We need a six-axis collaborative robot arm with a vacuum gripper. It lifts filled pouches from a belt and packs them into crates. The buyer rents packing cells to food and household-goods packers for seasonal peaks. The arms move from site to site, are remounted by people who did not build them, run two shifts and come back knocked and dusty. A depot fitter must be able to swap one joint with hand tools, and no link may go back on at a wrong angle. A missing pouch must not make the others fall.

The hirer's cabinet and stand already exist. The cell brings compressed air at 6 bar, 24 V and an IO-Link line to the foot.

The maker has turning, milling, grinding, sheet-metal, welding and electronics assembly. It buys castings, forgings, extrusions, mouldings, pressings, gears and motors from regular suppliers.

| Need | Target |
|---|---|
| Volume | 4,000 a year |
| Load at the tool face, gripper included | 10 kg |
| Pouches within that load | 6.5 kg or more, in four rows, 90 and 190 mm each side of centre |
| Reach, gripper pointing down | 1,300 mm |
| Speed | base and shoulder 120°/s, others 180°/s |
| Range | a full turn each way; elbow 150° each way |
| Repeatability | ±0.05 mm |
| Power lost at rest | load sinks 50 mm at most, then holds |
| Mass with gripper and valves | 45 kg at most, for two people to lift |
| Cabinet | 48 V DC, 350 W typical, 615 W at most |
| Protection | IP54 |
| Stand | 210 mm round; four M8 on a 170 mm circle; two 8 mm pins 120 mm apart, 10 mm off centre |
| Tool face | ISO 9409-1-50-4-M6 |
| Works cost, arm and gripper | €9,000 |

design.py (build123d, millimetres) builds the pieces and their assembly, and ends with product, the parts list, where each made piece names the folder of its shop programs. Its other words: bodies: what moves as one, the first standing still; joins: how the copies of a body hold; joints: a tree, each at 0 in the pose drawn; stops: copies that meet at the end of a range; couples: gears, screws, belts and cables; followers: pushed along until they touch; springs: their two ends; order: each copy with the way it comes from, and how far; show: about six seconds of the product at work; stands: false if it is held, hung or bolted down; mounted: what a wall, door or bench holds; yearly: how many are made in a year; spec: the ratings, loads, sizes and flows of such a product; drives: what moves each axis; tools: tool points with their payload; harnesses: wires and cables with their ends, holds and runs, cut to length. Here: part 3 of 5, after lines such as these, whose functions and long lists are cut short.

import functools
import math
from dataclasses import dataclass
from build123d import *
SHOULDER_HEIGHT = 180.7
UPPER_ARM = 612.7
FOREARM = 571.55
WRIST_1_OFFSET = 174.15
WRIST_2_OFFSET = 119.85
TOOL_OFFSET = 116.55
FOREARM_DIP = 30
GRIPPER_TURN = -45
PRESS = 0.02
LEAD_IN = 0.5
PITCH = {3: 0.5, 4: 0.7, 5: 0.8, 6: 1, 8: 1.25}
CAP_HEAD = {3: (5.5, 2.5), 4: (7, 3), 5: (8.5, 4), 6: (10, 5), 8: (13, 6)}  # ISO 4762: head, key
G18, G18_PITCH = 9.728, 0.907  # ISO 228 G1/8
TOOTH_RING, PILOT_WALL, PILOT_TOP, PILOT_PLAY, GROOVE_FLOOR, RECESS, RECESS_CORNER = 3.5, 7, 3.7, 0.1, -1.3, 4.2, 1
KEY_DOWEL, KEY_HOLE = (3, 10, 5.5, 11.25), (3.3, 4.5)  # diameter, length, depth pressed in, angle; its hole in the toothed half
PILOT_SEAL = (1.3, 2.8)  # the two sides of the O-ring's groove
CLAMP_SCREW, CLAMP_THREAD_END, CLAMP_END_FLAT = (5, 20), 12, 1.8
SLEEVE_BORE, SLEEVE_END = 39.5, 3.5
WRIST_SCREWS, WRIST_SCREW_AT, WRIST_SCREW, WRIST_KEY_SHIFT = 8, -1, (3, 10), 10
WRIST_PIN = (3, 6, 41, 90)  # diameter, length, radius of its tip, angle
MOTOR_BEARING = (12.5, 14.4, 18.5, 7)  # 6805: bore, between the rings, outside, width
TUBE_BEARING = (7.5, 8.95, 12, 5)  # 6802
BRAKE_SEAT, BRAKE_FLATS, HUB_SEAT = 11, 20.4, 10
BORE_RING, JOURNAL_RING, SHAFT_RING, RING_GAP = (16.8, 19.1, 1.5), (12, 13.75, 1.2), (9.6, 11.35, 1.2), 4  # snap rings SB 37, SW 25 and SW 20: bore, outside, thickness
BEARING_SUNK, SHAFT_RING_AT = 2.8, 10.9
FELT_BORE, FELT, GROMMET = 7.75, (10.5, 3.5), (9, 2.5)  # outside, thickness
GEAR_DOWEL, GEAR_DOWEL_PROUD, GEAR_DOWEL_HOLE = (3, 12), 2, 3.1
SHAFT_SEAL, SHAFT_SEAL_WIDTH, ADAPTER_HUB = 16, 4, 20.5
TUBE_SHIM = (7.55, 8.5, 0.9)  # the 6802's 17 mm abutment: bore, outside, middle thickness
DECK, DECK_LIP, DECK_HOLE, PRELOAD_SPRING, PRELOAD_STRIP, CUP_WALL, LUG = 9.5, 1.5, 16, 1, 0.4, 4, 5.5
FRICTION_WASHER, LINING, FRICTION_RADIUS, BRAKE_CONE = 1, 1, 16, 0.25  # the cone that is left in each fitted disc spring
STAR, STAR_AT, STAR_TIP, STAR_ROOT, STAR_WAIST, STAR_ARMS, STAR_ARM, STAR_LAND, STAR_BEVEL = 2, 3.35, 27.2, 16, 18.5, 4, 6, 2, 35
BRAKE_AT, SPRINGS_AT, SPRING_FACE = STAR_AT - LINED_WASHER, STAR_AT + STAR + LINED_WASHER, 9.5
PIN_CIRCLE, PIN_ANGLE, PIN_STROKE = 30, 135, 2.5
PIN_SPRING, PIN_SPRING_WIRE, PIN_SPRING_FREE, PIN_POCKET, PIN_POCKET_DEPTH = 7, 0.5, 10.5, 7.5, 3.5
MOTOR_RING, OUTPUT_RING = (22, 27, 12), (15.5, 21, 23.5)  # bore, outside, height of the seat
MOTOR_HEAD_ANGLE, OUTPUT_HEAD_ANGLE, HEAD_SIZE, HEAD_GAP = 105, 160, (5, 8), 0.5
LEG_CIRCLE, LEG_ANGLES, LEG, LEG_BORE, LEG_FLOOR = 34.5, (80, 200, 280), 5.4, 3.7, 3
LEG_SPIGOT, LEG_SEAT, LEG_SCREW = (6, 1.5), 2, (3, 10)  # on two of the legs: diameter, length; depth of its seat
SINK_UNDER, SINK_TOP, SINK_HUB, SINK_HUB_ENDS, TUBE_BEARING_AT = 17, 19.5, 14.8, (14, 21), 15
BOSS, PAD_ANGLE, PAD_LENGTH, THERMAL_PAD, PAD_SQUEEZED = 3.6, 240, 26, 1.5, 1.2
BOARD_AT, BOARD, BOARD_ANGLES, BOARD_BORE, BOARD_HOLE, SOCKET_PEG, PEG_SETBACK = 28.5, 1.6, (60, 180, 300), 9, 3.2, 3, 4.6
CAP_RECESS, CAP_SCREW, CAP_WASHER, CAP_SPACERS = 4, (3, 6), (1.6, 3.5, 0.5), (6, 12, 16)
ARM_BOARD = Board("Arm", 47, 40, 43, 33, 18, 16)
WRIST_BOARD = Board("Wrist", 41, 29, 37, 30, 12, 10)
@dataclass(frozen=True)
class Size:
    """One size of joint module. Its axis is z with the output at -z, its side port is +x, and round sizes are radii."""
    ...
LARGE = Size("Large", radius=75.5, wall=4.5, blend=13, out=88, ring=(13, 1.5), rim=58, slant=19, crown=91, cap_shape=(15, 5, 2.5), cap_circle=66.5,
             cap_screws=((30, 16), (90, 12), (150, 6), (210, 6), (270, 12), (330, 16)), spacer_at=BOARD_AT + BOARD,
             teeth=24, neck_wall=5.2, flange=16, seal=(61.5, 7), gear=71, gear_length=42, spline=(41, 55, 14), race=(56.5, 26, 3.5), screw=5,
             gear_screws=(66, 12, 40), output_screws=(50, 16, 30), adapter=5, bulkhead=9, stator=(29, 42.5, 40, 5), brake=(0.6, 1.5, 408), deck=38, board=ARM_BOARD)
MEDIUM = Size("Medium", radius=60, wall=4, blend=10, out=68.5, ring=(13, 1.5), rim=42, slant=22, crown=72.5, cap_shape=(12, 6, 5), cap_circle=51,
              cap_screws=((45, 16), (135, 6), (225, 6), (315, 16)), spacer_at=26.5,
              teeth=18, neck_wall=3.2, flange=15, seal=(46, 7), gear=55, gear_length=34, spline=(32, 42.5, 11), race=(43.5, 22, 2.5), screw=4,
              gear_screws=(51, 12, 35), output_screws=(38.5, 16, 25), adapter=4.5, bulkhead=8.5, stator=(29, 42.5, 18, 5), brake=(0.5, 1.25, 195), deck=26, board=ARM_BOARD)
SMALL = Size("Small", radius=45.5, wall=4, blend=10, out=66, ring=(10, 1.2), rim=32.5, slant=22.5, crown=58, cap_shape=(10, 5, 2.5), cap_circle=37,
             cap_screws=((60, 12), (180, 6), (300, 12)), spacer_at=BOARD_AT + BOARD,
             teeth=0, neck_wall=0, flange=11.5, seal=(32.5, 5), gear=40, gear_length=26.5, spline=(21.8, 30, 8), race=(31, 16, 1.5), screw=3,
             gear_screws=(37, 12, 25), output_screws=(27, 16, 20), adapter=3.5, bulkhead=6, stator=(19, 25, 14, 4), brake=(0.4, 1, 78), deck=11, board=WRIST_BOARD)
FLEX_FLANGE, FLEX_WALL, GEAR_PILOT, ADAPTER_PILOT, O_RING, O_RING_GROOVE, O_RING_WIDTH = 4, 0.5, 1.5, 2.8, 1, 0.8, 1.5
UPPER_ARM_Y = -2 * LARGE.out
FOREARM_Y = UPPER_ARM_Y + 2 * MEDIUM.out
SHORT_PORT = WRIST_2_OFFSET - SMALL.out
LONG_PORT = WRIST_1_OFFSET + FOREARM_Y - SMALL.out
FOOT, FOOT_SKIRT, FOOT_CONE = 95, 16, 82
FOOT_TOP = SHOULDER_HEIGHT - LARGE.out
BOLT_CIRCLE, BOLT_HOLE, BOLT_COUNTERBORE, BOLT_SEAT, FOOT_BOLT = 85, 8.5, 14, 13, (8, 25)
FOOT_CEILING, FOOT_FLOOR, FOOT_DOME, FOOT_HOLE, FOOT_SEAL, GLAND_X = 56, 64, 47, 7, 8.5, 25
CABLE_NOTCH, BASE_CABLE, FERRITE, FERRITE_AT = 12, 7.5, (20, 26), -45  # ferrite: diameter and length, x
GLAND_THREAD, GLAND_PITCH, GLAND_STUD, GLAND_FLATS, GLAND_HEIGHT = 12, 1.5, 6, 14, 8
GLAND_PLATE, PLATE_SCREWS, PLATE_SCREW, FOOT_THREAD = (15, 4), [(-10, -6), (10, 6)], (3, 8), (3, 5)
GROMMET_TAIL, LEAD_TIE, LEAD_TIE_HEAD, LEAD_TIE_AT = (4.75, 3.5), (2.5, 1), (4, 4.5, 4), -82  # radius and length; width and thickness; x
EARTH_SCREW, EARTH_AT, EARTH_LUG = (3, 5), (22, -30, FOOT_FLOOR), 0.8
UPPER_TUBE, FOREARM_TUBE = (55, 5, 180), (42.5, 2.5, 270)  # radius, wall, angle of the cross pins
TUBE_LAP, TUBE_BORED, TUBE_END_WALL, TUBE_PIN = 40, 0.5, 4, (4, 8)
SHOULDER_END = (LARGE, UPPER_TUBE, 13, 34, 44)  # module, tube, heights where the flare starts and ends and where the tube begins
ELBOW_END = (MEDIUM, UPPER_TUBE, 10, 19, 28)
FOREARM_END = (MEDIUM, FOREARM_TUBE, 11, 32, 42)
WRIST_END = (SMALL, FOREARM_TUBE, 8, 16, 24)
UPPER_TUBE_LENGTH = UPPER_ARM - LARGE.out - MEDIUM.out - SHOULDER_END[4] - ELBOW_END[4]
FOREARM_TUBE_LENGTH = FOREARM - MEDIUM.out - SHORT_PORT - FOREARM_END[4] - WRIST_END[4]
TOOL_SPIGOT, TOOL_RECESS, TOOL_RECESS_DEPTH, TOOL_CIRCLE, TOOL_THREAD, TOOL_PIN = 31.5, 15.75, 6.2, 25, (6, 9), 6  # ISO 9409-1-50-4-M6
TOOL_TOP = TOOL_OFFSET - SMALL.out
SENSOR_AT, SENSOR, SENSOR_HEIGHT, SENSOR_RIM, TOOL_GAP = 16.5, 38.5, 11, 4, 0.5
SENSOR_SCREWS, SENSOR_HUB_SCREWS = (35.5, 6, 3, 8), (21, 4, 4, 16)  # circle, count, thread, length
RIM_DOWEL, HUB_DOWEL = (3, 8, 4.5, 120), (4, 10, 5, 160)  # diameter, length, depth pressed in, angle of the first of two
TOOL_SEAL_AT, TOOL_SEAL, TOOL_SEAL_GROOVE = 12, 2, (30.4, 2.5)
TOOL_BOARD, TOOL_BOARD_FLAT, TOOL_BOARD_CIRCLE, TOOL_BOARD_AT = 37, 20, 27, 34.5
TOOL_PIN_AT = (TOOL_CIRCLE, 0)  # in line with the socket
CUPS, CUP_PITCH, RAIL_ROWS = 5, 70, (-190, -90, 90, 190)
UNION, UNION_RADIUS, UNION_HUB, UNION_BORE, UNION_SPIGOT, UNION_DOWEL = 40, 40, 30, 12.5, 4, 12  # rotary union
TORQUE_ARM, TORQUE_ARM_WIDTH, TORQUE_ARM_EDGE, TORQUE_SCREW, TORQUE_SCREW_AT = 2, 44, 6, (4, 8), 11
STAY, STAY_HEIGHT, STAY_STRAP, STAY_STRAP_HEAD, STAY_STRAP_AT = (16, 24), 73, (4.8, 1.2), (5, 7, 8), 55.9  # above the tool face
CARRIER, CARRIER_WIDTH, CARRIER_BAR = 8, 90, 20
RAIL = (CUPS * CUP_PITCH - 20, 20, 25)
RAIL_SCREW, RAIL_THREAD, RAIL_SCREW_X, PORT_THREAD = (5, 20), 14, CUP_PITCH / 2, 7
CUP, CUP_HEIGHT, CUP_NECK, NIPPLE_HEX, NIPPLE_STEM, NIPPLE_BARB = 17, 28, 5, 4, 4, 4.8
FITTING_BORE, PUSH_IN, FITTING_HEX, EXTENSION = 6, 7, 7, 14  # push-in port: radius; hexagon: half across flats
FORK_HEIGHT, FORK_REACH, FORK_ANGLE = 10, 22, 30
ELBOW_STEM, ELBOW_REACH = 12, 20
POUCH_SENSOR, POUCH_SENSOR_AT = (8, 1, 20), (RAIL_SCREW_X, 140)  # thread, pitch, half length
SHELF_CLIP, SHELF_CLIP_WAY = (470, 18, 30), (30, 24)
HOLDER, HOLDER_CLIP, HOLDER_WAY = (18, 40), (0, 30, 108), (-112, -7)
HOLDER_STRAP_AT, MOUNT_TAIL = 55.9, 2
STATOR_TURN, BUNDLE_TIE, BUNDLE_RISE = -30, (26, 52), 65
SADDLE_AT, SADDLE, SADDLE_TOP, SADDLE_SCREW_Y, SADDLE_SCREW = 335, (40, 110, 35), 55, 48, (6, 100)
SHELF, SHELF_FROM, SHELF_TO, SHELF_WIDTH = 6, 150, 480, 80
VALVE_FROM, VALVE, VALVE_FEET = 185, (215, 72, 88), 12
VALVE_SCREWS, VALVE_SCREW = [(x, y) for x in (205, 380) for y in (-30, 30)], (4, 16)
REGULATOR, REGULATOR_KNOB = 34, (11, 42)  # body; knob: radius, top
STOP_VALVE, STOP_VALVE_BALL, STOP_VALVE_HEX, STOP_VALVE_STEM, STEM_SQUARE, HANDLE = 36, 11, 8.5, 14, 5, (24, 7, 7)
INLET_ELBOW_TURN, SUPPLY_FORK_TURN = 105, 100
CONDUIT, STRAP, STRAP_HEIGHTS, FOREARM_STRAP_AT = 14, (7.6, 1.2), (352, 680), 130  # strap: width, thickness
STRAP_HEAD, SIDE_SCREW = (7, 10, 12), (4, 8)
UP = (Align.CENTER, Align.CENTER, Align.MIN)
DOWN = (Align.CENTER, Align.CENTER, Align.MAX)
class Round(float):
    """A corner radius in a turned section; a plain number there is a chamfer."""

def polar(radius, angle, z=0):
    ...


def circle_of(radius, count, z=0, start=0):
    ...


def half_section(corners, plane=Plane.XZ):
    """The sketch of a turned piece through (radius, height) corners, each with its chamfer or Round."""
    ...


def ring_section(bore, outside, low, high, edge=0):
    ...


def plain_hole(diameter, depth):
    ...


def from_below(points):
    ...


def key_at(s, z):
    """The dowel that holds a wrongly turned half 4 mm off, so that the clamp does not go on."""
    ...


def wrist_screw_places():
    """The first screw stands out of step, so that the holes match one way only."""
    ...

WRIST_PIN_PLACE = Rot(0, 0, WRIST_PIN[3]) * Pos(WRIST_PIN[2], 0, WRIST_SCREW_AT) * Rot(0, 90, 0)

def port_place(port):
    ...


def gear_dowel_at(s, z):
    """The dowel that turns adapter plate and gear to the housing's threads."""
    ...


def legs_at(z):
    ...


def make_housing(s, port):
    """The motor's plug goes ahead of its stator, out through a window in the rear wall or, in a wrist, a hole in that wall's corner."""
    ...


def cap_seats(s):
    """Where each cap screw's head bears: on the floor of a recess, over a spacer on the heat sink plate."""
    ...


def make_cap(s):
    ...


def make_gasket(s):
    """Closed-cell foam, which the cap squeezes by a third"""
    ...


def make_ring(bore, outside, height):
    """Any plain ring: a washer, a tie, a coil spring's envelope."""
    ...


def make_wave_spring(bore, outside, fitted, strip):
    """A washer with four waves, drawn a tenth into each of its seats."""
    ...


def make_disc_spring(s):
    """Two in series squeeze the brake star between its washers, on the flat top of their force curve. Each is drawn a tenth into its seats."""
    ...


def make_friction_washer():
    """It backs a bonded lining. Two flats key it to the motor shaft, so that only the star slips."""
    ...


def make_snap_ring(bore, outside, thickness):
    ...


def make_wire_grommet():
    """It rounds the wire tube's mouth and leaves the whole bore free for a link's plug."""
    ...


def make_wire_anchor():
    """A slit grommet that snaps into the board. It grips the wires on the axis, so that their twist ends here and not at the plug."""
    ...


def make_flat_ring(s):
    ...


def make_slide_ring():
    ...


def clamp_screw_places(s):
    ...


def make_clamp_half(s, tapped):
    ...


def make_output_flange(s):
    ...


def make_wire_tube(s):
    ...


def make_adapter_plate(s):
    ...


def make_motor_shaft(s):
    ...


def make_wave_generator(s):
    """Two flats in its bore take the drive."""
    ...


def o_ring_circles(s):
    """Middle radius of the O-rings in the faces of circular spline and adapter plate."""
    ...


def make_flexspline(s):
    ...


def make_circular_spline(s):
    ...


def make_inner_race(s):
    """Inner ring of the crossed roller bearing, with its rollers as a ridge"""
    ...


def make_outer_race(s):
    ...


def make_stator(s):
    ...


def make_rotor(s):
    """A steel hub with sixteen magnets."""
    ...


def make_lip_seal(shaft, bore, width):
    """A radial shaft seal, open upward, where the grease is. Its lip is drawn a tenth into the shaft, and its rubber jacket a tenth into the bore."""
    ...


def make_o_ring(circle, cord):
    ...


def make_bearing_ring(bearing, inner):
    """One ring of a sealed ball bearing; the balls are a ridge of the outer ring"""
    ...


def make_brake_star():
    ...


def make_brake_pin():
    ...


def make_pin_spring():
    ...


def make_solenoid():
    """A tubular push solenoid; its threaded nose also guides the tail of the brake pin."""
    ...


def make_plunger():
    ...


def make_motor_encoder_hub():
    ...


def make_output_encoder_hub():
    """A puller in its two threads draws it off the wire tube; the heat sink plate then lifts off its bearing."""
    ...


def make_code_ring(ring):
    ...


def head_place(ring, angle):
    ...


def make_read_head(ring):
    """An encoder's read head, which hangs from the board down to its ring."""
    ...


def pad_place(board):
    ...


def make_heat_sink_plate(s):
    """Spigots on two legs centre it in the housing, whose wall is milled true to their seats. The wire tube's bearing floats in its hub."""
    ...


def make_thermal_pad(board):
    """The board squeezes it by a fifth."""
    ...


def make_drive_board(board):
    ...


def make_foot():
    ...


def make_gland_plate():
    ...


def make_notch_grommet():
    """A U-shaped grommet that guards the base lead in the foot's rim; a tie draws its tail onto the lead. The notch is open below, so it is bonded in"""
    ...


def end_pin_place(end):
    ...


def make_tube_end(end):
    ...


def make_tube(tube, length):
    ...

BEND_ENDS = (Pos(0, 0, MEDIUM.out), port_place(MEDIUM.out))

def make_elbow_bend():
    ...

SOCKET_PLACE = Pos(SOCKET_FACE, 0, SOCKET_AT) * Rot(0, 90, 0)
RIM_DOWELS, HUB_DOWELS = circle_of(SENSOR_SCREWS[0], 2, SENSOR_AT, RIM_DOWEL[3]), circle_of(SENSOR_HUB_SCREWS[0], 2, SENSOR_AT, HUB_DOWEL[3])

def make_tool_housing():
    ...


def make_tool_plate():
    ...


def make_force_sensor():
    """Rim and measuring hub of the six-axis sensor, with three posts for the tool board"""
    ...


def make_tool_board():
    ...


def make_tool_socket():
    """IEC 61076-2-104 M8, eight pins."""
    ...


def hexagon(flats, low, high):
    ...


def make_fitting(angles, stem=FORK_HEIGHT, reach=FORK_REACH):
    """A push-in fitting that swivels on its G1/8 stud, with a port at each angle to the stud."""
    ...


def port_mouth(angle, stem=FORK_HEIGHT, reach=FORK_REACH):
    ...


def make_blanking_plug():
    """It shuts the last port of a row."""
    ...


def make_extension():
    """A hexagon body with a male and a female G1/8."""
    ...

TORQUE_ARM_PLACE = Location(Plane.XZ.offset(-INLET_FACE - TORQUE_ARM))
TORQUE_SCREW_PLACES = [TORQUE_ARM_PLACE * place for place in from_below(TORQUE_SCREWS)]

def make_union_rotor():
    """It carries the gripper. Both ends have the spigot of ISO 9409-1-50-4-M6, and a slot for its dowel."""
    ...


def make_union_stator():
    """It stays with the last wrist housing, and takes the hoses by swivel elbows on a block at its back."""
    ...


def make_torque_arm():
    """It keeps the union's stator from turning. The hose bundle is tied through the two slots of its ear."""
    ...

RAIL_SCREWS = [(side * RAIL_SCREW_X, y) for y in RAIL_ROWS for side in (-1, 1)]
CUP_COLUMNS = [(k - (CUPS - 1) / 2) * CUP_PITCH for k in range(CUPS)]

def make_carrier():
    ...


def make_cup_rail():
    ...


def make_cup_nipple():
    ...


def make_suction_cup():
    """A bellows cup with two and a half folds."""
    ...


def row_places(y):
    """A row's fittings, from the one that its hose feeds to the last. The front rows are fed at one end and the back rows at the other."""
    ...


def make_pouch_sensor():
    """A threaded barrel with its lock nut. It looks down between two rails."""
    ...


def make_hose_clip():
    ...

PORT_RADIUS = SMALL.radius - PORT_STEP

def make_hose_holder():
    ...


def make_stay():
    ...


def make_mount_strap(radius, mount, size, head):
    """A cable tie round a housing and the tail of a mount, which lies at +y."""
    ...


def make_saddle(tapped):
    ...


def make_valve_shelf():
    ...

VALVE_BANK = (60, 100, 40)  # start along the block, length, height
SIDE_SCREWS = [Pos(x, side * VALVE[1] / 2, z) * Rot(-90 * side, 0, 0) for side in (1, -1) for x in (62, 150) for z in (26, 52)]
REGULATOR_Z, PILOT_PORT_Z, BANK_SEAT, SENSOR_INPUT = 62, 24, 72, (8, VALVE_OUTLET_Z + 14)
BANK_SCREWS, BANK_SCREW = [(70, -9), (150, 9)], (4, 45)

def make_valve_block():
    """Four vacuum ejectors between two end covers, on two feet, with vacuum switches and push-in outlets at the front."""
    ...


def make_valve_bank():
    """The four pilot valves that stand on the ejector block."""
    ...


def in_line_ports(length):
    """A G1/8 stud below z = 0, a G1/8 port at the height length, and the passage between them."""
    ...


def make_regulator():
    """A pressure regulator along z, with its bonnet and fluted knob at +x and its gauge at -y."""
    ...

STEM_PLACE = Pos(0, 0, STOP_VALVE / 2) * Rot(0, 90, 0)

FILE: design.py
def make_stop_valve():
    """A ball valve along z, with a hexagon at each end and its stem at +x."""
    ball, neck, end = STOP_VALVE_BALL, STOP_VALVE_HEX - 1, 8
    with BuildPart() as valve:
        revolve(half_section([(0, end), (neck, end), (ball, end + 6, Round(5)), (ball, STOP_VALVE - end - 6, Round(5)), (neck, STOP_VALVE - end), (0, STOP_VALVE - end)]))
        hexagon(STOP_VALVE_HEX, 0, end)
        hexagon(STOP_VALVE_HEX, STOP_VALVE - end, STOP_VALVE)
        with Locations(STEM_PLACE):
            Cylinder(4, STOP_VALVE_STEM, align=UP)
            Box(STEM_SQUARE, STEM_SQUARE, STOP_VALVE_STEM + STEM_SQUARE, align=UP)
        in_line_ports(STOP_VALVE)
    return valve.part


def make_stop_valve_handle():
    """A butterfly on the square of the stem, in line with the open valve."""
    length, width, height = HANDLE
    with BuildPart() as handle:
        with BuildSketch():
            SlotOverall(length, width)
            Circle(5.5)
        extrude(amount=height)
        chamfer(handle.edges().group_by(Axis.Z)[-1], 1)
        Box(STEM_SQUARE - PRESS, STEM_SQUARE - PRESS, STEM_SQUARE, align=UP, mode=Mode.SUBTRACT)
    return handle.part


STRAP_REACH = UPPER_TUBE[0] + STRAP[1] + CONDUIT / 2


def make_upper_arm_strap():
    """A tie round the upper tube, with a second loop for the valves' supply; its origin is the middle of that loop."""
    width, band = STRAP
    with BuildPart() as strap:
        with BuildSketch():
            for more, mode in ((band, Mode.ADD), (0, Mode.SUBTRACT)):
                Circle(CONDUIT / 2 + more, mode=mode)
                with Locations((0, -STRAP_REACH)):
                    Circle(UPPER_TUBE[0] + more, mode=mode)
        extrude(amount=width / 2, both=True)
        with Locations(Pos(0, -STRAP_REACH) * Rot(0, 0, 150) * Pos(UPPER_TUBE[0] + band / 2, 0)):
            Box(*STRAP_HEAD, align=(Align.MIN, Align.CENTER, Align.CENTER))
    return strap.part


def make_strap(radius, size, head, angle):
    """A cable tie drawn tight, with its head at an angle."""
    width, band = size
    with BuildPart() as strap:
        add(make_ring(radius, radius + band, width))
        with Locations(Rot(0, 0, angle) * Pos(radius + band / 2, 0, width / 2)):
            Box(*head, align=(Align.MIN, Align.CENTER, Align.CENTER))
    return strap.part


# ================================================================ standard parts
def hex_socket(key, top, depth):
    with BuildSketch(Plane.XY.offset(top)) as socket:
        RegularPolygon(key / 2, 6, major_radius=False)
    extrude(socket.sketch, amount=-depth, mode=Mode.SUBTRACT)


@functools.cache
def make_cap_screw(thread, length):
    head, key = CAP_HEAD[thread]
    with BuildPart() as screw:
        revolve(half_section([(0, -length), (thread / 2, -length, min(0.12 * thread, 0.6)), (thread / 2, 0), (head / 2, 0), (head / 2, thread, 0.1 * thread), (0, thread)]))
        hex_socket(key, thread, 0.55 * thread)
    return screw.part


def make_button_screw(thread, length):
    """ISO 7380, M3 or M4."""
    head, height = 0.95 * thread, 0.55 * thread
    with BuildPart() as screw:
        revolve(half_section([(0, -length), (thread / 2, -length, 0.12 * thread), (thread / 2, 0), (head, 0), (head, 0.15 * height), (0.8 * head, 2 * height / 3), (0.45 * head, height), (0, height)]))
        hex_socket((thread + 1) / 2, height, thread / 3)
    return screw.part


def make_countersunk_screw(thread, length):
    with BuildPart() as screw:
        revolve(half_section([(0, -length), (thread / 2, -length, 0.3), (thread / 2, -0.62 * thread), (1.12 * thread, 0), (0, 0)]))
        hex_socket(2, 0, 1.3)
    return screw.part


SPACER_STUD = 5


def make_hex_spacer(length):
    with BuildPart() as spacer:
        with BuildSketch():
            RegularPolygon(2.5, 6, major_radius=False)
        extrude(amount=length)
        Cylinder(1.5, SPACER_STUD, align=DOWN)
        with Locations((0, 0, length)):
            plain_hole(3, SPACER_STUD)
    return spacer.part


def make_dowel(diameter, length):
    with BuildPart() as dowel:
        revolve(half_section([(0, 0), (diameter / 2, 0, diameter / 10), (diameter / 2, length, diameter / 10), (0, length)]))
    return dowel.part


def make_gland():
    """A low gland: its seal lies in the stud, which leaves the foot's depth to the lead's bend."""
    flats, stud, bore, collar, nut_at = GLAND_FLATS / 2, GLAND_THREAD / 2, BASE_CABLE / 2, 2.5, 3
    with BuildPart() as gland:
        revolve(half_section([(bore, -GLAND_STUD), (stud, -GLAND_STUD, LEAD_IN), (stud, 0), (flats + 1, 0), (flats + 1, collar), (stud, collar), (stud, nut_at),
                              (flats + 1, nut_at), (flats + 1, GLAND_HEIGHT, 1.5), (bore, GLAND_HEIGHT, Round(1))]))
        with BuildSketch():
            RegularPolygon(flats, 6, major_radius=False)
        extrude(amount=GLAND_HEIGHT, both=True, mode=Mode.INTERSECT)
    return gland.part


def make_ferrite():
    """A snap-on shell with its hinge, its seam and four latch windows."""
    with BuildPart() as ferrite:
        revolve(half_section(ring_section(BASE_CABLE / 2, FERRITE[0] / 2, -FERRITE[1] / 2, FERRITE[1] / 2, 1)))
        with Locations((FERRITE[0] / 2, 0)):
            Box(2, 3, FERRITE[1] - 4)
        with Locations((-FERRITE[0] / 2, 0)):
            Box(3, 0.6, FERRITE[1], mode=Mode.SUBTRACT)
        with Locations(*[Rot(0, 0, 180 + 35 * side) * Pos(FERRITE[0] / 2, 0, end * FERRITE[1] / 4) for side in (1, -1) for end in (1, -1)]):
            Box(2, 3, 2.5, mode=Mode.SUBTRACT)
    return ferrite.part


def make_base_connector():
    """An M23 cable connector with two pairs of spanner flats and a fluted coupling nut; the lead enters at z = 0."""
    body, nut, neck, nut_at, length, flats = 13, 14, 42, 50, 74, 24
    with BuildPart() as connector:
        revolve(half_section([(0, 0), (body, 0, Round(3)), (body, nut_at - 1), (body - 2, nut_at - 1), (body - 2, nut_at), (nut, nut_at, 1), (nut, length, 1),
                              (body - 2, length), (body - 2, length - 12), (0, length - 12)]))
        for start, end in ((0, 12), (neck, nut_at - 1)):
            with Locations((0, 0, start)), PolarLocations(flats / 2 + 1, 2):
                Box(2, 2 * body, end - start, align=UP, mode=Mode.SUBTRACT)
        with Locations(*[polar(nut + 0.3, grip + 9 * k, nut_at + 3) for grip in range(0, 360, 90) for k in range(-2, 3)]):
            Cylinder(0.8, 15, align=UP, mode=Mode.SUBTRACT)
    return connector.part


# ================================================================ where the modules and connections lie
def frame(origin, x, z):
    return Location(Plane(origin, x, z))


ELBOW_HEIGHT = SHOULDER_HEIGHT + UPPER_ARM
FOREARM_FRAME = Pos(0, FOREARM_Y, ELBOW_HEIGHT) * Rot(0, FOREARM_DIP, 0)
WRIST_CENTRE = Pos((FOREARM_FRAME * Pos(FOREARM, -WRIST_1_OFFSET - FOREARM_Y, 0)).position)
BASE_FRAME = frame((0, 0, SHOULDER_HEIGHT), (0, -1, 0), (0, 0, 1))
SHOULDER_FRAME = frame((0, UPPER_ARM_Y, SHOULDER_HEIGHT), (0, 0, 1), (0, -1, 0))
ELBOW_FRAME = frame((0, UPPER_ARM_Y, ELBOW_HEIGHT), (0, 0, -1), (0, -1, 0))
BEND_FRAME = FOREARM_FRAME * frame((0, 0, 0), (1, 0, 0), (0, -1, 0))
WRIST_1_FRAME = FOREARM_FRAME * frame((FOREARM, 0, 0), (-1, 0, 0), (0, 1, 0))
WRIST_2_FRAME = WRIST_CENTRE * frame((0, 0, 0), (0, 1, 0), (-1, 0, 0))
WRIST_3_FRAME = WRIST_CENTRE * frame((WRIST_2_OFFSET, 0, 0), (-1, 0, 0), (0, 0, 1))
TOOL_FRAME = WRIST_CENTRE * Pos(WRIST_2_OFFSET, 0, -TOOL_OFFSET) * Rot(0, 0, GRIPPER_TURN + 180)
STATOR_FRAME = Pos(TOOL_FRAME.position) * Rot(0, 0, STATOR_TURN)
RAILS_FRAME = TOOL_FRAME * Pos(0, 0, -UNION - CARRIER) * Rot(0, 0, 180)
SHELF_FRAME = FOREARM_FRAME * Pos(0, 0, SADDLE_TOP)
VALVE_FRAME = SHELF_FRAME * Pos(VALVE_FROM, 0, SHELF)
MAIN_PORT, PILOT_PORT = (VALVE_FRAME * frame((0, 0, z), (0, 0, 1), (-1, 0, 0)) for z in (REGULATOR_Z, PILOT_PORT_Z))
STOP_VALVE_FRAME = MAIN_PORT * Pos(0, 0, EXTENSION + REGULATOR)
INLET_ELBOW_FRAME = STOP_VALVE_FRAME * Pos(0, 0, STOP_VALVE) * Rot(0, 0, INLET_ELBOW_TURN)
SUPPLY_FORK_FRAME = PILOT_PORT * Pos(0, 0, EXTENSION) * Rot(0, 0, SUPPLY_FORK_TURN)
PLATE_FRAME = Pos(GLAND_X, 0, FOOT_CEILING - GLAND_PLATE[1])
GLAND_FRAME = PLATE_FRAME * Rot(180, 0, 0)
CONNECTOR_FRAME = Pos(-FOOT - 110, 0, 14) * Rot(0, -90, 0)
FERRITE_FRAME = Pos(FERRITE_AT, 0, FERRITE[0] / 2) * Rot(0, -90, 0)
LEAD_TIE_FRAME = Pos(LEAD_TIE_AT, 0, CABLE_NOTCH / 2) * Rot(0, -90, 0)
STRAPS = [Pos(0, UPPER_ARM_Y + STRAP_REACH, height) for height in STRAP_HEIGHTS]


@dataclass(frozen=True)
class Connection:
    """A place where the arm parts, under a flat ring."""
    size: Size
    frame: Location
    body: str


CONNECTIONS = [
    Connection(LARGE, Pos(0, 0, FOOT_TOP), "foot"),
    Connection(LARGE, BASE_FRAME * port_place(LARGE.out), "turret"),
    Connection(LARGE, SHOULDER_FRAME * port_place(LARGE.out), "upper arm"),
    Connection(MEDIUM, ELBOW_FRAME * port_place(MEDIUM.out), "upper arm"),
    Connection(MEDIUM, BEND_FRAME * BEND_ENDS[0], "forearm"),
    Connection(MEDIUM, BEND_FRAME * BEND_ENDS[1], "forearm"),
    Connection(SMALL, WRIST_1_FRAME * port_place(SHORT_PORT), "forearm"),
    Connection(SMALL, WRIST_2_FRAME * port_place(LONG_PORT), "first wrist link"),
    Connection(SMALL, WRIST_3_FRAME * port_place(SHORT_PORT), "second wrist link"),
    Connection(SMALL, TOOL_FRAME * Pos(0, 0, TOOL_TOP), "hand"),
]
TUBE_ENDS = {2: SHOULDER_END, 3: ELBOW_END, 5: FOREARM_END, 6: WRIST_END}  # by connection


@dataclass(frozen=True)
class Module:
    """One joint: its housing's place and link, and the connection that its output flange sits in."""
    joint: str
    size: Size
    frame: Location
    body: str
    output: Connection
    housing: str

    deck = property(lambda m: m.frame * Pos(0, 0, m.size.deck))
    flange = property(lambda m: m.output.frame * Pos(0, 0, m.size.out))

MODULES = [
    Module("base", LARGE, BASE_FRAME, "turret", CONNECTIONS[0], "Large housing-1"),
    Module("shoulder", LARGE, SHOULDER_FRAME, "upper arm", CONNECTIONS[1], "Large housing-2"),
    Module("elbow", MEDIUM, ELBOW_FRAME, "upper arm", CONNECTIONS[4], "Medium housing-1"),
    Module("wrist 1", SMALL, WRIST_1_FRAME, "forearm", CONNECTIONS[7], "Small housing-1"),
    Module("wrist 2", SMALL, WRIST_2_FRAME, "first wrist link", CONNECTIONS[8], "Long port housing-1"),
    Module("wrist 3", SMALL, WRIST_3_FRAME, "second wrist link", CONNECTIONS[9], "Small housing-2"),
]


def in_housings(s, piece, places=(Pos(),)):
    return [m.frame * place * piece for m in MODULES if m.size is s for place in places]


def in_outputs(s, piece, places=(Pos(),)):
    return [m.flange * place * piece for m in MODULES if m.size is s for place in places]


def at_height(piece, height):
    return [m.frame * Pos(0, 0, height(m.size)) * piece for m in MODULES]


def on_decks(piece, places=(Pos(),), board=None):
    return [m.deck * place * piece for m in MODULES if board in (None, m.size.board) for place in places]


def at_connections(s, piece, places=(Pos(),)):
    return [c.frame * place * piece for c in CONNECTIONS if c.size is s for place in places]


def at_points(place, piece, points):
    return [place * Pos(point) * piece for point in points]


def gear_screws(s):
    return in_housings(s, make_cap_screw(s.screw, s.gear_screws[2]), from_below(circle_of(*s.gear_screws[:2], s.gear_back - s.race[1], 15)))


def output_screws(s):
    return in_outputs(s, make_cap_screw(s.screw, s.output_screws[2]), from_below(circle_of(*s.output_screws[:2], s.screw_seat)))


def output_seals(s):
    return in_housings(s, make_lip_seal(s.seal[0], s.gear, s.seal[1]), [Pos(0, 0, s.front + LEAD_IN)])


def disc_springs(s):
    """Their inner edges meet."""
    low = s.deck + SPRINGS_AT
    return in_housings(s, make_disc_spring(s), [Pos(0, 0, low), *from_below([(0, 0, low + 2 * s.spring)])])


def brake_shims(s):
    return in_housings(s, make_ring(BRAKE_SEAT + 0.1, FRICTION_RADIUS, s.shim), [Pos(0, 0, s.deck + SPRING_FACE - s.shim)])


def gear_o_rings(s):
    return in_housings(s, make_o_ring(o_ring_circles(s)[1], O_RING), [Pos(0, 0, s.gear_back + O_RING_GROOVE / 2)])


def flange_o_rings(s):
    return in_outputs(s, make_o_ring(o_ring_circles(s)[0], O_RING), [Pos(0, 0, s.gear_face + O_RING_GROOVE / 2)])


def pilot_o_rings(s):
    return at_connections(s, make_o_ring(s.pilot - O_RING_GROOVE / 2, O_RING), [Pos(0, 0, sum(PILOT_SEAL) / 2)])


def cap_spacers(length):
    spacer = make_hex_spacer(length)
    return [m.deck * Rot(0, 0, angle) * Pos(m.size.cap_circle, 0, m.size.spacer_at) * Rot(0, 0, 30) * spacer for m in MODULES for angle, own in m.size.cap_screws if own == length]


if __name__ == "__main__":
    button_screw, small_housing = make_button_screw(*CAP_SCREW), make_housing(SMALL, SHORT_PORT)
    y_fitting, extension = make_fitting((FORK_ANGLE, -FORK_ANGLE)), make_extension()
    inner_ring, outer_ring = make_bearing_ring(MOTOR_BEARING, True), make_bearing_ring(MOTOR_BEARING, False)
    friction_washer, lining, cap_washer = make_friction_washer(), make_ring(BRAKE_SEAT + 0.1, FRICTION_RADIUS, LINING), make_ring(*CAP_WASHER)
    cup_places = [(x, y) for y in RAIL_ROWS for x in CUP_COLUMNS]
    assembly = Compound(children=[
        Pos() * make_foot(),  # Foot-1
        PLATE_FRAME * make_gland_plate(),  # Gland plate-1
        Pos(GLAND_X, 0, FOOT_CEILING + O_RING_GROOVE / 2) * make_o_ring(FOOT_SEAL - O_RING / 2, O_RING),  # Foot O-ring-1
        *[PLATE_FRAME * place * make_button_screw(*PLATE_SCREW) for place in from_below(PLATE_SCREWS)],  # Gland plate screw
        Pos(-FOOT, 0, 0) * make_notch_grommet(),  # Notch grommet-1
        GLAND_FRAME * make_gland(),  # Cable gland-1
        CONNECTOR_FRAME * make_base_connector(),  # Base connector-1
        FERRITE_FRAME * make_ferrite(),  # Ferrite-1
        LEAD_TIE_FRAME * make_strap(GROMMET_TAIL[0], LEAD_TIE, LEAD_TIE_HEAD, 60),  # Lead tie-1
        *at_points(Pos(), make_cap_screw(FOOT_BOLT[0], BOLT_SEAT), circle_of(BOLT_CIRCLE, 4, BOLT_SEAT, 45)),  # Foot bolt
        Pos(EARTH_AT) * Pos(0, 0, EARTH_LUG) * make_cap_screw(*EARTH_SCREW),  # Earth screw-1
        *in_housings(LARGE, make_housing(LARGE, LARGE.out)),  # Large housing
        ELBOW_FRAME * make_housing(MEDIUM, MEDIUM.out),  # Medium housing-1
        WRIST_1_FRAME * small_housing,  # Small housing-1
        WRIST_2_FRAME * make_housing(SMALL, LONG_PORT),  # Long port housing-1
        WRIST_3_FRAME * small_housing,  # Small housing-2
        CONNECTIONS[2].frame * make_tube_end(SHOULDER_END),  # Shoulder tube end-1
        CONNECTIONS[2].frame * Pos(0, 0, SHOULDER_END[4]) * make_tube(UPPER_TUBE, UPPER_TUBE_LENGTH),  # Upper tube-1
        CONNECTIONS[3].frame * make_tube_end(ELBOW_END),  # Elbow tube end-1
        BEND_FRAME * make_elbow_bend(),  # Elbow bend-1
        CONNECTIONS[5].frame * make_tube_end(FOREARM_END),  # Forearm tube end-1
        CONNECTIONS[5].frame * Pos(0, 0, FOREARM_END[4]) * make_tube(FOREARM_TUBE, FOREARM_TUBE_LENGTH),  # Forearm tube-1
        CONNECTIONS[6].frame * make_tube_end(WRIST_END),  # Wrist tube end-1
        *[CONNECTIONS[k].frame * end_pin_place(end) * Pos(0, 0, -TUBE_PIN[1]) * make_dowel(*TUBE_PIN) for k, end in TUBE_ENDS.items()],  # Tube pin
        *[c.frame * Pos(key_at(c.size, PILOT_TOP - KEY_DOWEL[2])) * make_dowel(*KEY_DOWEL[:2]) for c in CONNECTIONS if c.size.teeth],  # Key dowel
        *[m.frame * Pos(gear_dowel_at(m.size, m.size.gear_back - GEAR_DOWEL_PROUD)) * make_dowel(*GEAR_DOWEL) for m in MODULES],  # Gear dowel
        *in_housings(LARGE, make_cap(LARGE)),  # Large cap
        *in_housings(LARGE, make_gasket(LARGE), [LARGE.rim_plane.location]),  # Large gasket
        *at_connections(LARGE, make_flat_ring(LARGE)),  # Large flat ring
        *in_housings(LARGE, make_stator(LARGE)),  # Large stator
        *in_housings(LARGE, make_rotor(LARGE)),  # Large rotor
        *in_housings(LARGE, make_motor_shaft(LARGE)),  # Large motor shaft
        *in_housings(LARGE, make_adapter_plate(LARGE)),  # Large adapter plate
        *in_housings(LARGE, make_wave_generator(LARGE)),  # Large wave generator
        *in_housings(LARGE, make_flexspline(LARGE)),  # Large flexspline
        *in_housings(LARGE, make_outer_race(LARGE)),  # Large output bearing outer ring
        *in_outputs(LARGE, make_inner_race(LARGE)),  # Large output bearing inner ring
        *in_outputs(LARGE, make_circular_spline(LARGE)),  # Large circular spline
        *in_outputs(LARGE, make_output_flange(LARGE)),  # Large output flange
        *in_outputs(LARGE, make_wire_tube(LARGE)),  # Large wire tube
        *in_housings(LARGE, make_heat_sink_plate(LARGE), [Pos(0, 0, LARGE.deck)]),  # Large heat sink plate
        *disc_springs(LARGE),  # Large brake disc spring
        *brake_shims(LARGE),  # Large brake shim
        *gear_screws(LARGE),  # Large gear screw
        *output_screws(LARGE),  # Large output screw
        *output_seals(LARGE),  # Large output seal
        *gear_o_rings(LARGE),  # Large gear O-ring
        *flange_o_rings(LARGE),  # Large flange O-ring
        *in_housings(MEDIUM, make_cap(MEDIUM)),  # Medium cap
        *in_housings(MEDIUM, make_gasket(MEDIUM), [MEDIUM.rim_plane.location]),  # Medium gasket
        *at_connections(MEDIUM, make_flat_ring(MEDIUM)),  # Medium flat ring
        *in_housings(MEDIUM, make_stator(MEDIUM)),  # Medium stator
        *in_housings(MEDIUM, make_rotor(MEDIUM)),  # Medium rotor
        *in_housings(MEDIUM, make_motor_shaft(MEDIUM)),  # Medium motor shaft
        *in_housings(MEDIUM, make_adapter_plate(MEDIUM)),  # Medium adapter plate
        *in_housings(MEDIUM, make_wave_generator(MEDIUM)),  # Medium wave generator
        *in_housings(MEDIUM, make_flexspline(MEDIUM)),  # Medium flexspline
        *in_housings(MEDIUM, make_outer_race(MEDIUM)),  # Medium output bearing outer ring
        *in_outputs(MEDIUM, make_inner_race(MEDIUM)),  # Medium output bearing inner ring
        *in_outputs(MEDIUM, make_circular_spline(MEDIUM)),  # Medium circular spline
        *in_outputs(MEDIUM, make_output_flange(MEDIUM)),  # Medium output flange
        *in_outputs(MEDIUM, make_wire_tube(MEDIUM)),  # Medium wire tube
        *in_housings(MEDIUM, make_heat_sink_plate(MEDIUM), [Pos(0, 0, MEDIUM.deck)]),  # Medium heat sink plate
        *disc_springs(MEDIUM),  # Medium brake disc spring
        *brake_shims(MEDIUM),  # Medium brake shim
        *gear_screws(MEDIUM),  # Medium gear screw
        *output_screws(MEDIUM),  # Medium output screw
        *output_seals(MEDIUM),  # Medium output seal
        *gear_o_rings(MEDIUM),  # Medium gear O-ring
        *flange_o_rings(MEDIUM),  # Medium flange O-ring
        *in_housings(SMALL, make_cap(SMALL)),  # Small cap
        *in_housings(SMALL, make_gasket(SMALL), [SMALL.rim_plane.location]),  # Small gasket
        *at_connections(SMALL, make_flat_ring(SMALL)),  # Small flat ring
        *in_housings(SMALL, make_stator(SMALL)),  # Small stator
        *in_housings(SMALL, make_rotor(SMALL)),  # Small rotor
        *in_housings(SMALL, make_motor_shaft(SMALL)),  # Small motor shaft
        *in_housings(SMALL, make_adapter_plate(SMALL)),  # Small adapter plate
        *in_housings(SMALL, make_wave_generator(SMALL)),  # Small wave generator
        *in_housings(SMALL, make_flexspline(SMALL)),  # Small flexspline
        *in_housings(SMALL, make_outer_race(SMALL)),  # Small output bearing outer ring
        *in_outputs(SMALL, make_inner_race(SMALL)),  # Small output bearing inner ring
        *in_outputs(SMALL, make_circular_spline(SMALL)),  # Small circular spline
        *in_outputs(SMALL, make_output_flange(SMALL)),  # Small output flange
        *in_outputs(SMALL, make_wire_tube(SMALL)),  # Small wire tube
        *in_housings(SMALL, make_heat_sink_plate(SMALL), [Pos(0, 0, SMALL.deck)]),  # Small heat sink plate
        *disc_springs(SMALL),  # Small brake disc spring
        *brake_shims(SMALL),  # Small brake shim
        *gear_screws(SMALL),  # Small gear screw
        *output_screws(SMALL),  # Small output screw
        *output_seals(SMALL),  # Small output seal
        *gear_o_rings(SMALL),  # Small gear O-ring
        *flange_o_rings(SMALL),  # Small flange O-ring
        *pilot_o_rings(LARGE),  # Large pilot O-ring
        *pilot_o_rings(MEDIUM),  # Medium pilot O-ring
        *at_connections(LARGE, make_clamp_half(LARGE, False)),  # Large plain clamp half
        *at_connections(LARGE, make_clamp_half(LARGE, True), [Rot(0, 0, 180)]),  # Large tapped clamp half
        *at_connections(MEDIUM, make_clamp_half(MEDIUM, False)),  # Medium plain clamp half
        *at_connections(MEDIUM, make_clamp_half(MEDIUM, True), [Rot(0, 0, 180)]),  # Medium tapped clamp half
        *[c.frame * place * make_cap_screw(*CLAMP_SCREW) for c in CONNECTIONS if c.size.teeth for place in clamp_screw_places(c.size)],  # Clamp screw
        *at_connections(SMALL, make_countersunk_screw(*WRIST_SCREW), wrist_screw_places()),  # Wrist screw
        *at_connections(SMALL, make_dowel(*WRIST_PIN[:2]), [WRIST_PIN_PLACE * Pos(0, 0, -WRIST_PIN[1])]),  # Wrist pin
        *in_outputs(SMALL, make_slide_ring(), [Pos(0, 0, SLEEVE_END - SMALL.out)]),  # Slide ring
        *at_height(inner_ring, lambda s: s.bearing_front),  # Front bearing inner ring
        *at_height(outer_ring, lambda s: s.bearing_front),  # Front bearing outer ring
        *at_height(inner_ring, lambda s: s.ceiling),  # Rear bearing inner ring
        *at_height(outer_ring, lambda s: s.ceiling),  # Rear bearing outer ring
        *on_decks(make_wave_spring(DECK_HOLE - 0.5, MOTOR_BEARING[2] - 0.2, PRELOAD_SPRING, PRELOAD_STRIP), [Pos(0, 0, -DECK_LIP - PRELOAD_SPRING)]),  # Preload wave spring
        *at_height(Rot(180, 0, 0) * make_lip_seal(MOTOR_BEARING[0], SHAFT_SEAL, SHAFT_SEAL_WIDTH), lambda s: s.seal_at + SHAFT_SEAL_WIDTH),  # Shaft seal
        *at_height(make_snap_ring(*BORE_RING), lambda s: s.bearing_back),  # Bearing snap ring
        *at_height(make_snap_ring(*JOURNAL_RING), lambda s: s.bearing_front - JOURNAL_RING[2]),  # Journal snap ring
        *at_height(make_ring(FELT_BORE, *FELT), lambda s: s.gear_face),  # Felt ring
        *at_height(make_wire_grommet(), lambda s: s.web),  # Wire grommet
        *on_decks(make_wire_anchor()),  # Wire anchor
        *on_decks(friction_washer, [Pos(0, 0, BRAKE_AT), Pos(0, 0, SPRINGS_AT - FRICTION_WASHER)]),  # Friction washer
        *on_decks(lining, [Pos(0, 0, STAR_AT - LINING), Pos(0, 0, STAR_AT + STAR)]),  # Friction lining
        *on_decks(make_brake_star(), [Pos(0, 0, STAR_AT) * Rot(0, 0, PIN_ANGLE + 180 / STAR_ARMS)]),  # Brake star
        *on_decks(make_snap_ring(*SHAFT_RING), [Pos(0, 0, SHAFT_RING_AT)]),  # Shaft snap ring
        *on_decks(make_brake_pin(), [Pos(polar(PIN_CIRCLE, PIN_ANGLE))]),  # Brake pin
        *on_decks(make_pin_spring(), [Pos(polar(PIN_CIRCLE, PIN_ANGLE, -PIN_POCKET_DEPTH))]),  # Pin spring
        *on_decks(make_solenoid(), [Pos(polar(PIN_CIRCLE, PIN_ANGLE))]),  # Brake solenoid
        *on_decks(make_plunger(), [Pos(polar(PIN_CIRCLE, PIN_ANGLE))]),  # Solenoid plunger
        *on_decks(make_motor_encoder_hub()),  # Motor encoder hub
        *on_decks(make_code_ring(MOTOR_RING)),  # Motor encoder ring
        *on_decks(make_read_head(MOTOR_RING), [head_place(MOTOR_RING, MOTOR_HEAD_ANGLE)]),  # Motor read head
        *on_decks(make_output_encoder_hub()),  # Output encoder hub
        *on_decks(make_code_ring(OUTPUT_RING)),  # Output encoder ring
        *on_decks(make_read_head(OUTPUT_RING), [head_place(OUTPUT_RING, OUTPUT_HEAD_ANGLE)]),  # Output read head
        *on_decks(make_ring(*TUBE_SHIM), [Pos(0, 0, TUBE_BEARING_AT - TUBE_SHIM[2])]),  # Tube shim
        *on_decks(make_bearing_ring(TUBE_BEARING, True), [Pos(0, 0, TUBE_BEARING_AT)]),  # Tube bearing inner ring
        *on_decks(make_bearing_ring(TUBE_BEARING, False), [Pos(0, 0, TUBE_BEARING_AT)]),  # Tube bearing outer ring
        *on_decks(make_cap_screw(*LEG_SCREW), [Pos(at) for at in legs_at(LEG_FLOOR)]),  # Heat sink screw
        *on_decks(make_thermal_pad(ARM_BOARD), [pad_place(ARM_BOARD) * Pos(0, 0, BOARD_AT - PAD_SQUEEZED)], ARM_BOARD),  # Arm thermal pad
        *on_decks(make_thermal_pad(WRIST_BOARD), [pad_place(WRIST_BOARD) * Pos(0, 0, BOARD_AT - PAD_SQUEEZED)], WRIST_BOARD),  # Wrist thermal pad
        *on_decks(make_drive_board(ARM_BOARD), [Pos(0, 0, BOARD_AT)], ARM_BOARD),  # Arm drive board
        *on_decks(make_drive_board(WRIST_BOARD), [Pos(0, 0, BOARD_AT)], WRIST_BOARD),  # Wrist drive board
        *on_decks(button_screw, [Pos(polar(ARM_BOARD.screw_circle, angle, BOARD_AT + BOARD)) for angle in BOARD_ANGLES], ARM_BOARD),  # Board screw
        *cap_spacers(6),  # Cap spacer 6
        *cap_spacers(12),  # Cap spacer 12
        *cap_spacers(16),  # Cap spacer 16
        *[m.frame * Pos(seat) * cap_washer for m in MODULES for seat in cap_seats(m.size)],  # Cap sealing washer
        *[m.frame * Pos(seat) * Pos(0, 0, CAP_WASHER[2]) * button_screw for m in MODULES for seat in cap_seats(m.size)],  # Cap screw
        TOOL_FRAME * make_tool_housing(),  # Tool housing-1
        TOOL_FRAME * make_tool_plate(),  # Tool plate-1
        TOOL_FRAME * Pos(0, 0, TOOL_SEAL_AT) * make_o_ring(TOOL_SEAL_GROOVE[0] + 0.4 * TOOL_SEAL, TOOL_SEAL),  # Tool O-ring-1
        TOOL_FRAME * make_force_sensor(),  # Force sensor-1
        *at_points(TOOL_FRAME, make_cap_screw(*SENSOR_SCREWS[2:]), circle_of(*SENSOR_SCREWS[:2], SENSOR_AT + SENSOR_RIM, 30)),  # Sensor rim screw
        *at_points(TOOL_FRAME, make_cap_screw(*SENSOR_HUB_SCREWS[2:]), circle_of(*SENSOR_HUB_SCREWS[:2], SENSOR_AT + SENSOR_HEIGHT, 20)),  # Sensor hub screw
        *at_points(TOOL_FRAME * Pos(0, 0, -RIM_DOWEL[2]), make_dowel(*RIM_DOWEL[:2]), RIM_DOWELS),  # Sensor rim dowel
        *at_points(TOOL_FRAME * Pos(0, 0, -HUB_DOWEL[2]), make_dowel(*HUB_DOWEL[:2]), HUB_DOWELS),  # Sensor hub dowel
        TOOL_FRAME * Pos(0, 0, TOOL_BOARD_AT) * make_tool_board(),  # Tool board-1
        *at_points(TOOL_FRAME, button_screw, [polar(TOOL_BOARD_CIRCLE, angle, TOOL_BOARD_AT + BOARD) for angle in BOARD_ANGLES]),  # Tool board screw
        TOOL_FRAME * SOCKET_PLACE * make_tool_socket(),  # Tool socket-1
        *at_points(TOOL_FRAME, make_dowel(TOOL_PIN, UNION_DOWEL), [(*TOOL_PIN_AT, face - UNION_DOWEL / 2) for face in (0, -UNION)]),  # Tool dowel
        TOOL_FRAME * make_union_rotor(),  # Union rotor-1
        STATOR_FRAME * make_union_stator(),  # Union stator-1
        STATOR_FRAME * TORQUE_ARM_PLACE * make_torque_arm(),  # Torque arm-1
        *[STATOR_FRAME * place * make_button_screw(*TORQUE_SCREW) for place in TORQUE_SCREW_PLACES],  # Torque arm screw
        STATOR_FRAME * Pos(0, 0, STAY_STRAP_AT) * Rot(-90, 0, 0) * make_stay(),  # Stay-1
        STATOR_FRAME * Pos(0, 0, STAY_STRAP_AT) * make_mount_strap(SMALL.radius, STAY, STAY_STRAP, STAY_STRAP_HEAD),  # Stay strap-1
        RAILS_FRAME * make_carrier(),  # Carrier-1
        *[RAILS_FRAME * place * make_cap_screw(6, 55) for place in from_below(circle_of(TOOL_CIRCLE, 4, 0, 45))],  # Gripper screw
        *at_points(RAILS_FRAME, make_cup_rail(), [(0, y) for y in RAIL_ROWS]),  # Cup rail
        *at_points(RAILS_FRAME * Pos(0, 0, CARRIER), make_cap_screw(*RAIL_SCREW), RAIL_SCREWS),  # Rail screw
        *at_points(RAILS_FRAME * Pos(0, 0, -RAIL[2]), make_cup_nipple(), cup_places),  # Cup nipple
        *at_points(RAILS_FRAME * Pos(0, 0, -RAIL[2] - NIPPLE_HEX), make_suction_cup(), cup_places),  # Suction cup
        *at_points(RAILS_FRAME, extension, cup_places),  # Cup valve
        *[place * y_fitting for place in (*(RAILS_FRAME * cup for y in RAIL_ROWS for cup in row_places(y)), SUPPLY_FORK_FRAME)],  # Y fitting
        *[RAILS_FRAME * row_places(y)[-1] * port_mouth(FORK_ANGLE) * make_blanking_plug() for y in RAIL_ROWS],  # Blanking plug
        RAILS_FRAME * Pos(*POUCH_SENSOR_AT, CARRIER) * make_pouch_sensor(),  # Pouch sensor-1
        *[place * make_upper_arm_strap() for place in STRAPS],  # Upper arm strap
        FOREARM_FRAME * port_place(FOREARM_STRAP_AT) * make_strap(FOREARM_TUBE[0], STRAP, STRAP_HEAD, 180),  # Forearm strap-1
        WRIST_CENTRE * make_hose_holder(),  # Hose holder-1
        WRIST_CENTRE * Pos(0, HOLDER_STRAP_AT + STRAP[0], 0) * Rot(90, 0, 0) * make_mount_strap(PORT_RADIUS, HOLDER, STRAP, STRAP_HEAD),  # Holder strap-1
        SHELF_FRAME * Pos(*SHELF_CLIP[:2], SHELF) * make_hose_clip(),  # Hose clip-1
        FOREARM_FRAME * Pos(SADDLE_AT, 0, 0) * make_saddle(False),  # Upper saddle-1
        FOREARM_FRAME * Pos(SADDLE_AT, 0, 0) * Rot(180, 0, 0) * make_saddle(True),  # Lower saddle-1
        SHELF_FRAME * make_valve_shelf(),  # Valve shelf-1
        *at_points(SHELF_FRAME, make_cap_screw(*SADDLE_SCREW), [(SADDLE_AT, side * SADDLE_SCREW_Y, SHELF) for side in (1, -1)]),  # Saddle screw
        VALVE_FRAME * make_valve_block(),  # Valve block-1
        *[VALVE_FRAME * place * make_button_screw(*SIDE_SCREW) for place in SIDE_SCREWS],  # Valve side screw
        VALVE_FRAME * make_valve_bank(),  # Valve bank-1
        *at_points(VALVE_FRAME * Pos(0, 0, BANK_SEAT + VALVE_BANK[2] - BANK_SCREW[0]), make_cap_screw(*BANK_SCREW), BANK_SCREWS),  # Bank screw
        *[place * extension for place in (MAIN_PORT, PILOT_PORT)],  # Port nipple
        MAIN_PORT * Pos(0, 0, EXTENSION) * make_regulator(),  # Regulator-1
        STOP_VALVE_FRAME * make_stop_valve(),  # Stop valve-1
        STOP_VALVE_FRAME * STEM_PLACE * Pos(0, 0, STOP_VALVE_STEM) * make_stop_valve_handle(),  # Stop valve handle-1
        INLET_ELBOW_FRAME * make_fitting((90,), ELBOW_STEM, ELBOW_REACH),  # Elbow fitting-1

        *[SHELF_FRAME * place * make_cap_screw(*VALVE_SCREW) for place in from_below(VALVE_SCREWS)],  # Valve screw
    ])


# ================================================================ the product
GREY, BLUE, BLACK, BRIGHT, STEEL = "#8a8886 paint", "#92bde6 plastic", "black rubber", "aluminium", "steel"
AL6061, AL7075 = "aluminium 6061-T6", "aluminium 7075-T6"


def point(place, *xyz):
    return [round(v, 3) for v in (place * Pos(*xyz)).position]


def way(place, *xyz):
    return [round(v, 6) for v in ((place * Pos(*xyz)).position - place.position).normalized()]


def copies(piece, count, before=0):
    return [f"{piece}-{before + k + 1}" for k in range(count)]


def sized(m, piece, count=1, among=MODULES):
    """The copies of a piece that comes in three sizes, in one module or connection."""
    return copies(f"{m.size.name} {piece}", count, count * [other for other in among if other.size is m.size].index(m))


def common(m, piece, count=1):
    """The copies of a piece that all modules share, in one module."""
    return copies(piece, count, count * MODULES.index(m))


def of_board(m, piece):
    return copies(f"{m.size.board.name} {piece}", 1, [other for other in MODULES if other.size.board is m.size.board].index(m))


def spacers_of(m):
    count = lambda modules, length: sum(own == length for other in modules for _, own in other.size.cap_screws)
    return [name for length in CAP_SPACERS for name in copies(f"Cap spacer {length}", count([m], length), count(MODULES[:MODULES.index(m)], length))]


def put(names, place=None, direction=None, travel=0):
    return {"put": names, "from": way(place, *direction), "travel": travel} if travel else {"put": names}


def thread(d, start, end, male=False, pitch=None):
    return {"male": male, "d": d, "pitch": pitch or PITCH[d], "from": list(start), "to": list(end)}


def in_line_threads(length):
    return [thread(G18, (0, 0, 0), (0, 0, -PORT_THREAD), True, G18_PITCH), thread(G18, (0, 0, length), (0, 0, length - PORT_THREAD - 1), pitch=G18_PITCH)]


pieces = {}


def made(name, material, finish, **more):
    pieces[name] = {"folder": name.lower().replace(" ", "_"), "material": material, "finish": finish, **more}


def bought(name, what, material=None, finish=None, grams=None, **more):
    pieces[name] = {"bought": what, **{key: value for key, value in (("material", material), ("finish", finish), ("grams", grams)) if value}, **more}


for name in ("Foot", "Upper tube", "Forearm tube", "Shoulder tube end", "Elbow tube end", "Forearm tube end", "Wrist tube end", "Tool housing",
             "Motor encoder hub", "Output encoder hub", "Torque arm", "Carrier", "Upper saddle", "Lower saddle", "Valve shelf"):
    made(name, AL6061, BRIGHT)
for name in ("Large housing", "Medium housing", "Small housing", "Long port housing", "Elbow bend"):
    made(name, "aluminium A356", GREY)
for name in ("Large plain clamp half", "Large tapped clamp half", "Medium plain clamp half", "Medium tapped clamp half", "Tool plate"):
    made(name, AL7075, BRIGHT)
for name in ("Arm drive board", "Wrist drive board", "Tool board"):
    made(name, "FR4", "green plastic")
made("Gland plate", "stainless steel 304", STEEL)
made("Friction washer", "stainless steel 304", STEEL)
made("Slide ring", "PTFE", "white plastic")
made("Brake star", "steel C45", "blackened steel")
made("Brake pin", "case-hardening steel 16MnCr5", "blackened steel")
made("Pin spring", "spring steel", STEEL)
made("Cup rail", "acetal (POM)", "white plastic")

# Catalogue units: gear size and grams of cam, flexspline, circular spline, inner and outer ring; motor and grams of stator and rotor
# The windings give 0.21, 0.135 and 0.11 N m an amp (rms). At full speed their back EMF peaks at 36, 35 and 29 V between lines.
UNITS = {LARGE: (32, (480, 160, 420, 880, 980), "85 x 40, 48 V 19 A, 4 N m, 12 N m peak", (890, 400)),
         MEDIUM: (25, (215, 95, 190, 390, 500), "85 x 18, 48 V 15 A, 2 N m, 6 N m peak", (450, 180)),
         SMALL: (17, (58, 50, 76, 160, 196), "50 x 14, 48 V 4.5 A, 0.5 N m, 1.4 N m peak", (105, 32))}
for s, (gear_size, gear_grams, motor, motor_grams) in UNITS.items():
    made(f"{s.name} cap", "PC-ABS", BLUE)
    made(f"{s.name} gasket", "foam", BLACK)
    made(f"{s.name} flat ring", "rubber NBR", BLACK)
    made(f"{s.name} motor shaft", "alloy steel 42CrMo4", STEEL)
    made(f"{s.name} adapter plate", AL6061, BRIGHT)
    made(f"{s.name} output flange", AL7075, BRIGHT)
    made(f"{s.name} wire tube", AL6061, BRIGHT)
    made(f"{s.name} heat sink plate", "aluminium A380", BRIGHT)
    for name, grams in zip(("wave generator", "flexspline", "circular spline", "output bearing inner ring", "output bearing outer ring"), gear_grams):
        bought(f"{s.name} {name}", f"strain wave reducer, high-torque hat type, size {gear_size}, 200 and 202 teeth, with crossed rollers", STEEL, STEEL, grams)
    race_face = s.gear_face + s.spline[2]
    pieces[f"{s.name} output bearing inner ring"]["threads"] = [thread(s.screw, (x, y, race_face), (x, y, race_face + 2.2 * s.screw)) for x, y, _ in circle_of(*s.output_screws[:2])]
    bought(f"{s.name} stator", f"frameless servo motor {motor}", STEEL, "copper", motor_grams[0])
    bought(f"{s.name} rotor", f"frameless servo motor {motor}", STEEL, STEEL, motor_grams[1])
    bought(f"{s.name} brake disc spring", "disc spring 22.4 x 31 x %g, %g free, %d N" % s.brake + f" at {s.spring:g}", "spring steel", STEEL, round(2.8 * s.brake[0], 1), flexible=True)
    bought(f"{s.name} brake shim", f"shim rings DIN 988 22 x 32, a pack of {s.shim:.1f} +-0.3 chosen in steps of 0.05", STEEL, STEEL, round(3.3 * s.shim, 1))
    if s.teeth:
        bought(f"{s.name} pilot O-ring", f"ORING {int(2 * s.pilot - O_RING_GROOVE - O_RING)}x{O_RING}")
    bought(f"{s.name} gear screw", f"ISO4762 M{s.screw}x{s.gear_screws[2]}")
    bought(f"{s.name} output screw", f"ISO4762 M{s.screw}x{s.output_screws[2]}")
    bought(f"{s.name} output seal", f"radial shaft seal {2 * s.seal[0]:g} x {2 * s.gear:g} x {s.seal[1]}", "rubber NBR", BLACK, round(s.gear ** 2 / 130))
    for name, circle in zip(("flange O-ring", "gear O-ring"), o_ring_circles(s)):
        bought(f"{s.name} {name}", f"ORING {2 * circle - O_RING:g}x{O_RING}")
for ring in ("inner", "outer"):
    bought(f"Front bearing {ring} ring", "BEARING 6805")
    bought(f"Rear bearing {ring} ring", "BEARING 6805")
    bought(f"Tube bearing {ring} ring", "BEARING 6802")
for length in CAP_SPACERS:
    bought(f"Cap spacer {length}", f"hexagon spacer M3, {length} long, male and female", "brass", "brass", 0.5 + length / 10,
           threads=[thread(3, (0, 0, 0), (0, 0, -SPACER_STUD), True), thread(3, (0, 0, length), (0, 0, length - SPACER_STUD))])
# Screws in metal are set with medium thread locker, and pipe threads with sealant. Gear, output and clamp screws are grade 12.9.
# The gear screws take 8, 4 and 1.6 N m. By friction (0.15) they hold 950, 459 and 178 N m, a third over the hardest brake stop, with 75 MPa of shear at most in the T6 threads.
# The clamp screws take 8 N m (large) and 6 N m (medium): they close with 32 and 24 kN, and the teeth bear 83 MPa.
# The saddle screws take only 4 N m, because the saddles close on the thin forearm tube and not on each other.
for name, (d, length) in {"Clamp screw": CLAMP_SCREW, "Heat sink screw": LEG_SCREW, "Sensor rim screw": SENSOR_SCREWS[2:], "Sensor hub screw": SENSOR_HUB_SCREWS[2:],
                          "Gripper screw": (6, 55), "Rail screw": RAIL_SCREW, "Saddle screw": SADDLE_SCREW, "Valve screw": VALVE_SCREW, "Bank screw": BANK_SCREW, "Earth screw": EARTH_SCREW}.items():
    bought(name, f"ISO4762 M{d}x{length}")
for name, size in {"Cap screw": CAP_SCREW, "Board screw": CAP_SCREW, "Tool board screw": CAP_SCREW, "Gland plate screw": PLATE_SCREW, "Valve side screw": SIDE_SCREW,
                   "Torque arm screw": TORQUE_SCREW}.items():
    bought(name, "ISO7380 M%dx%d" % size, finish="zinc steel")
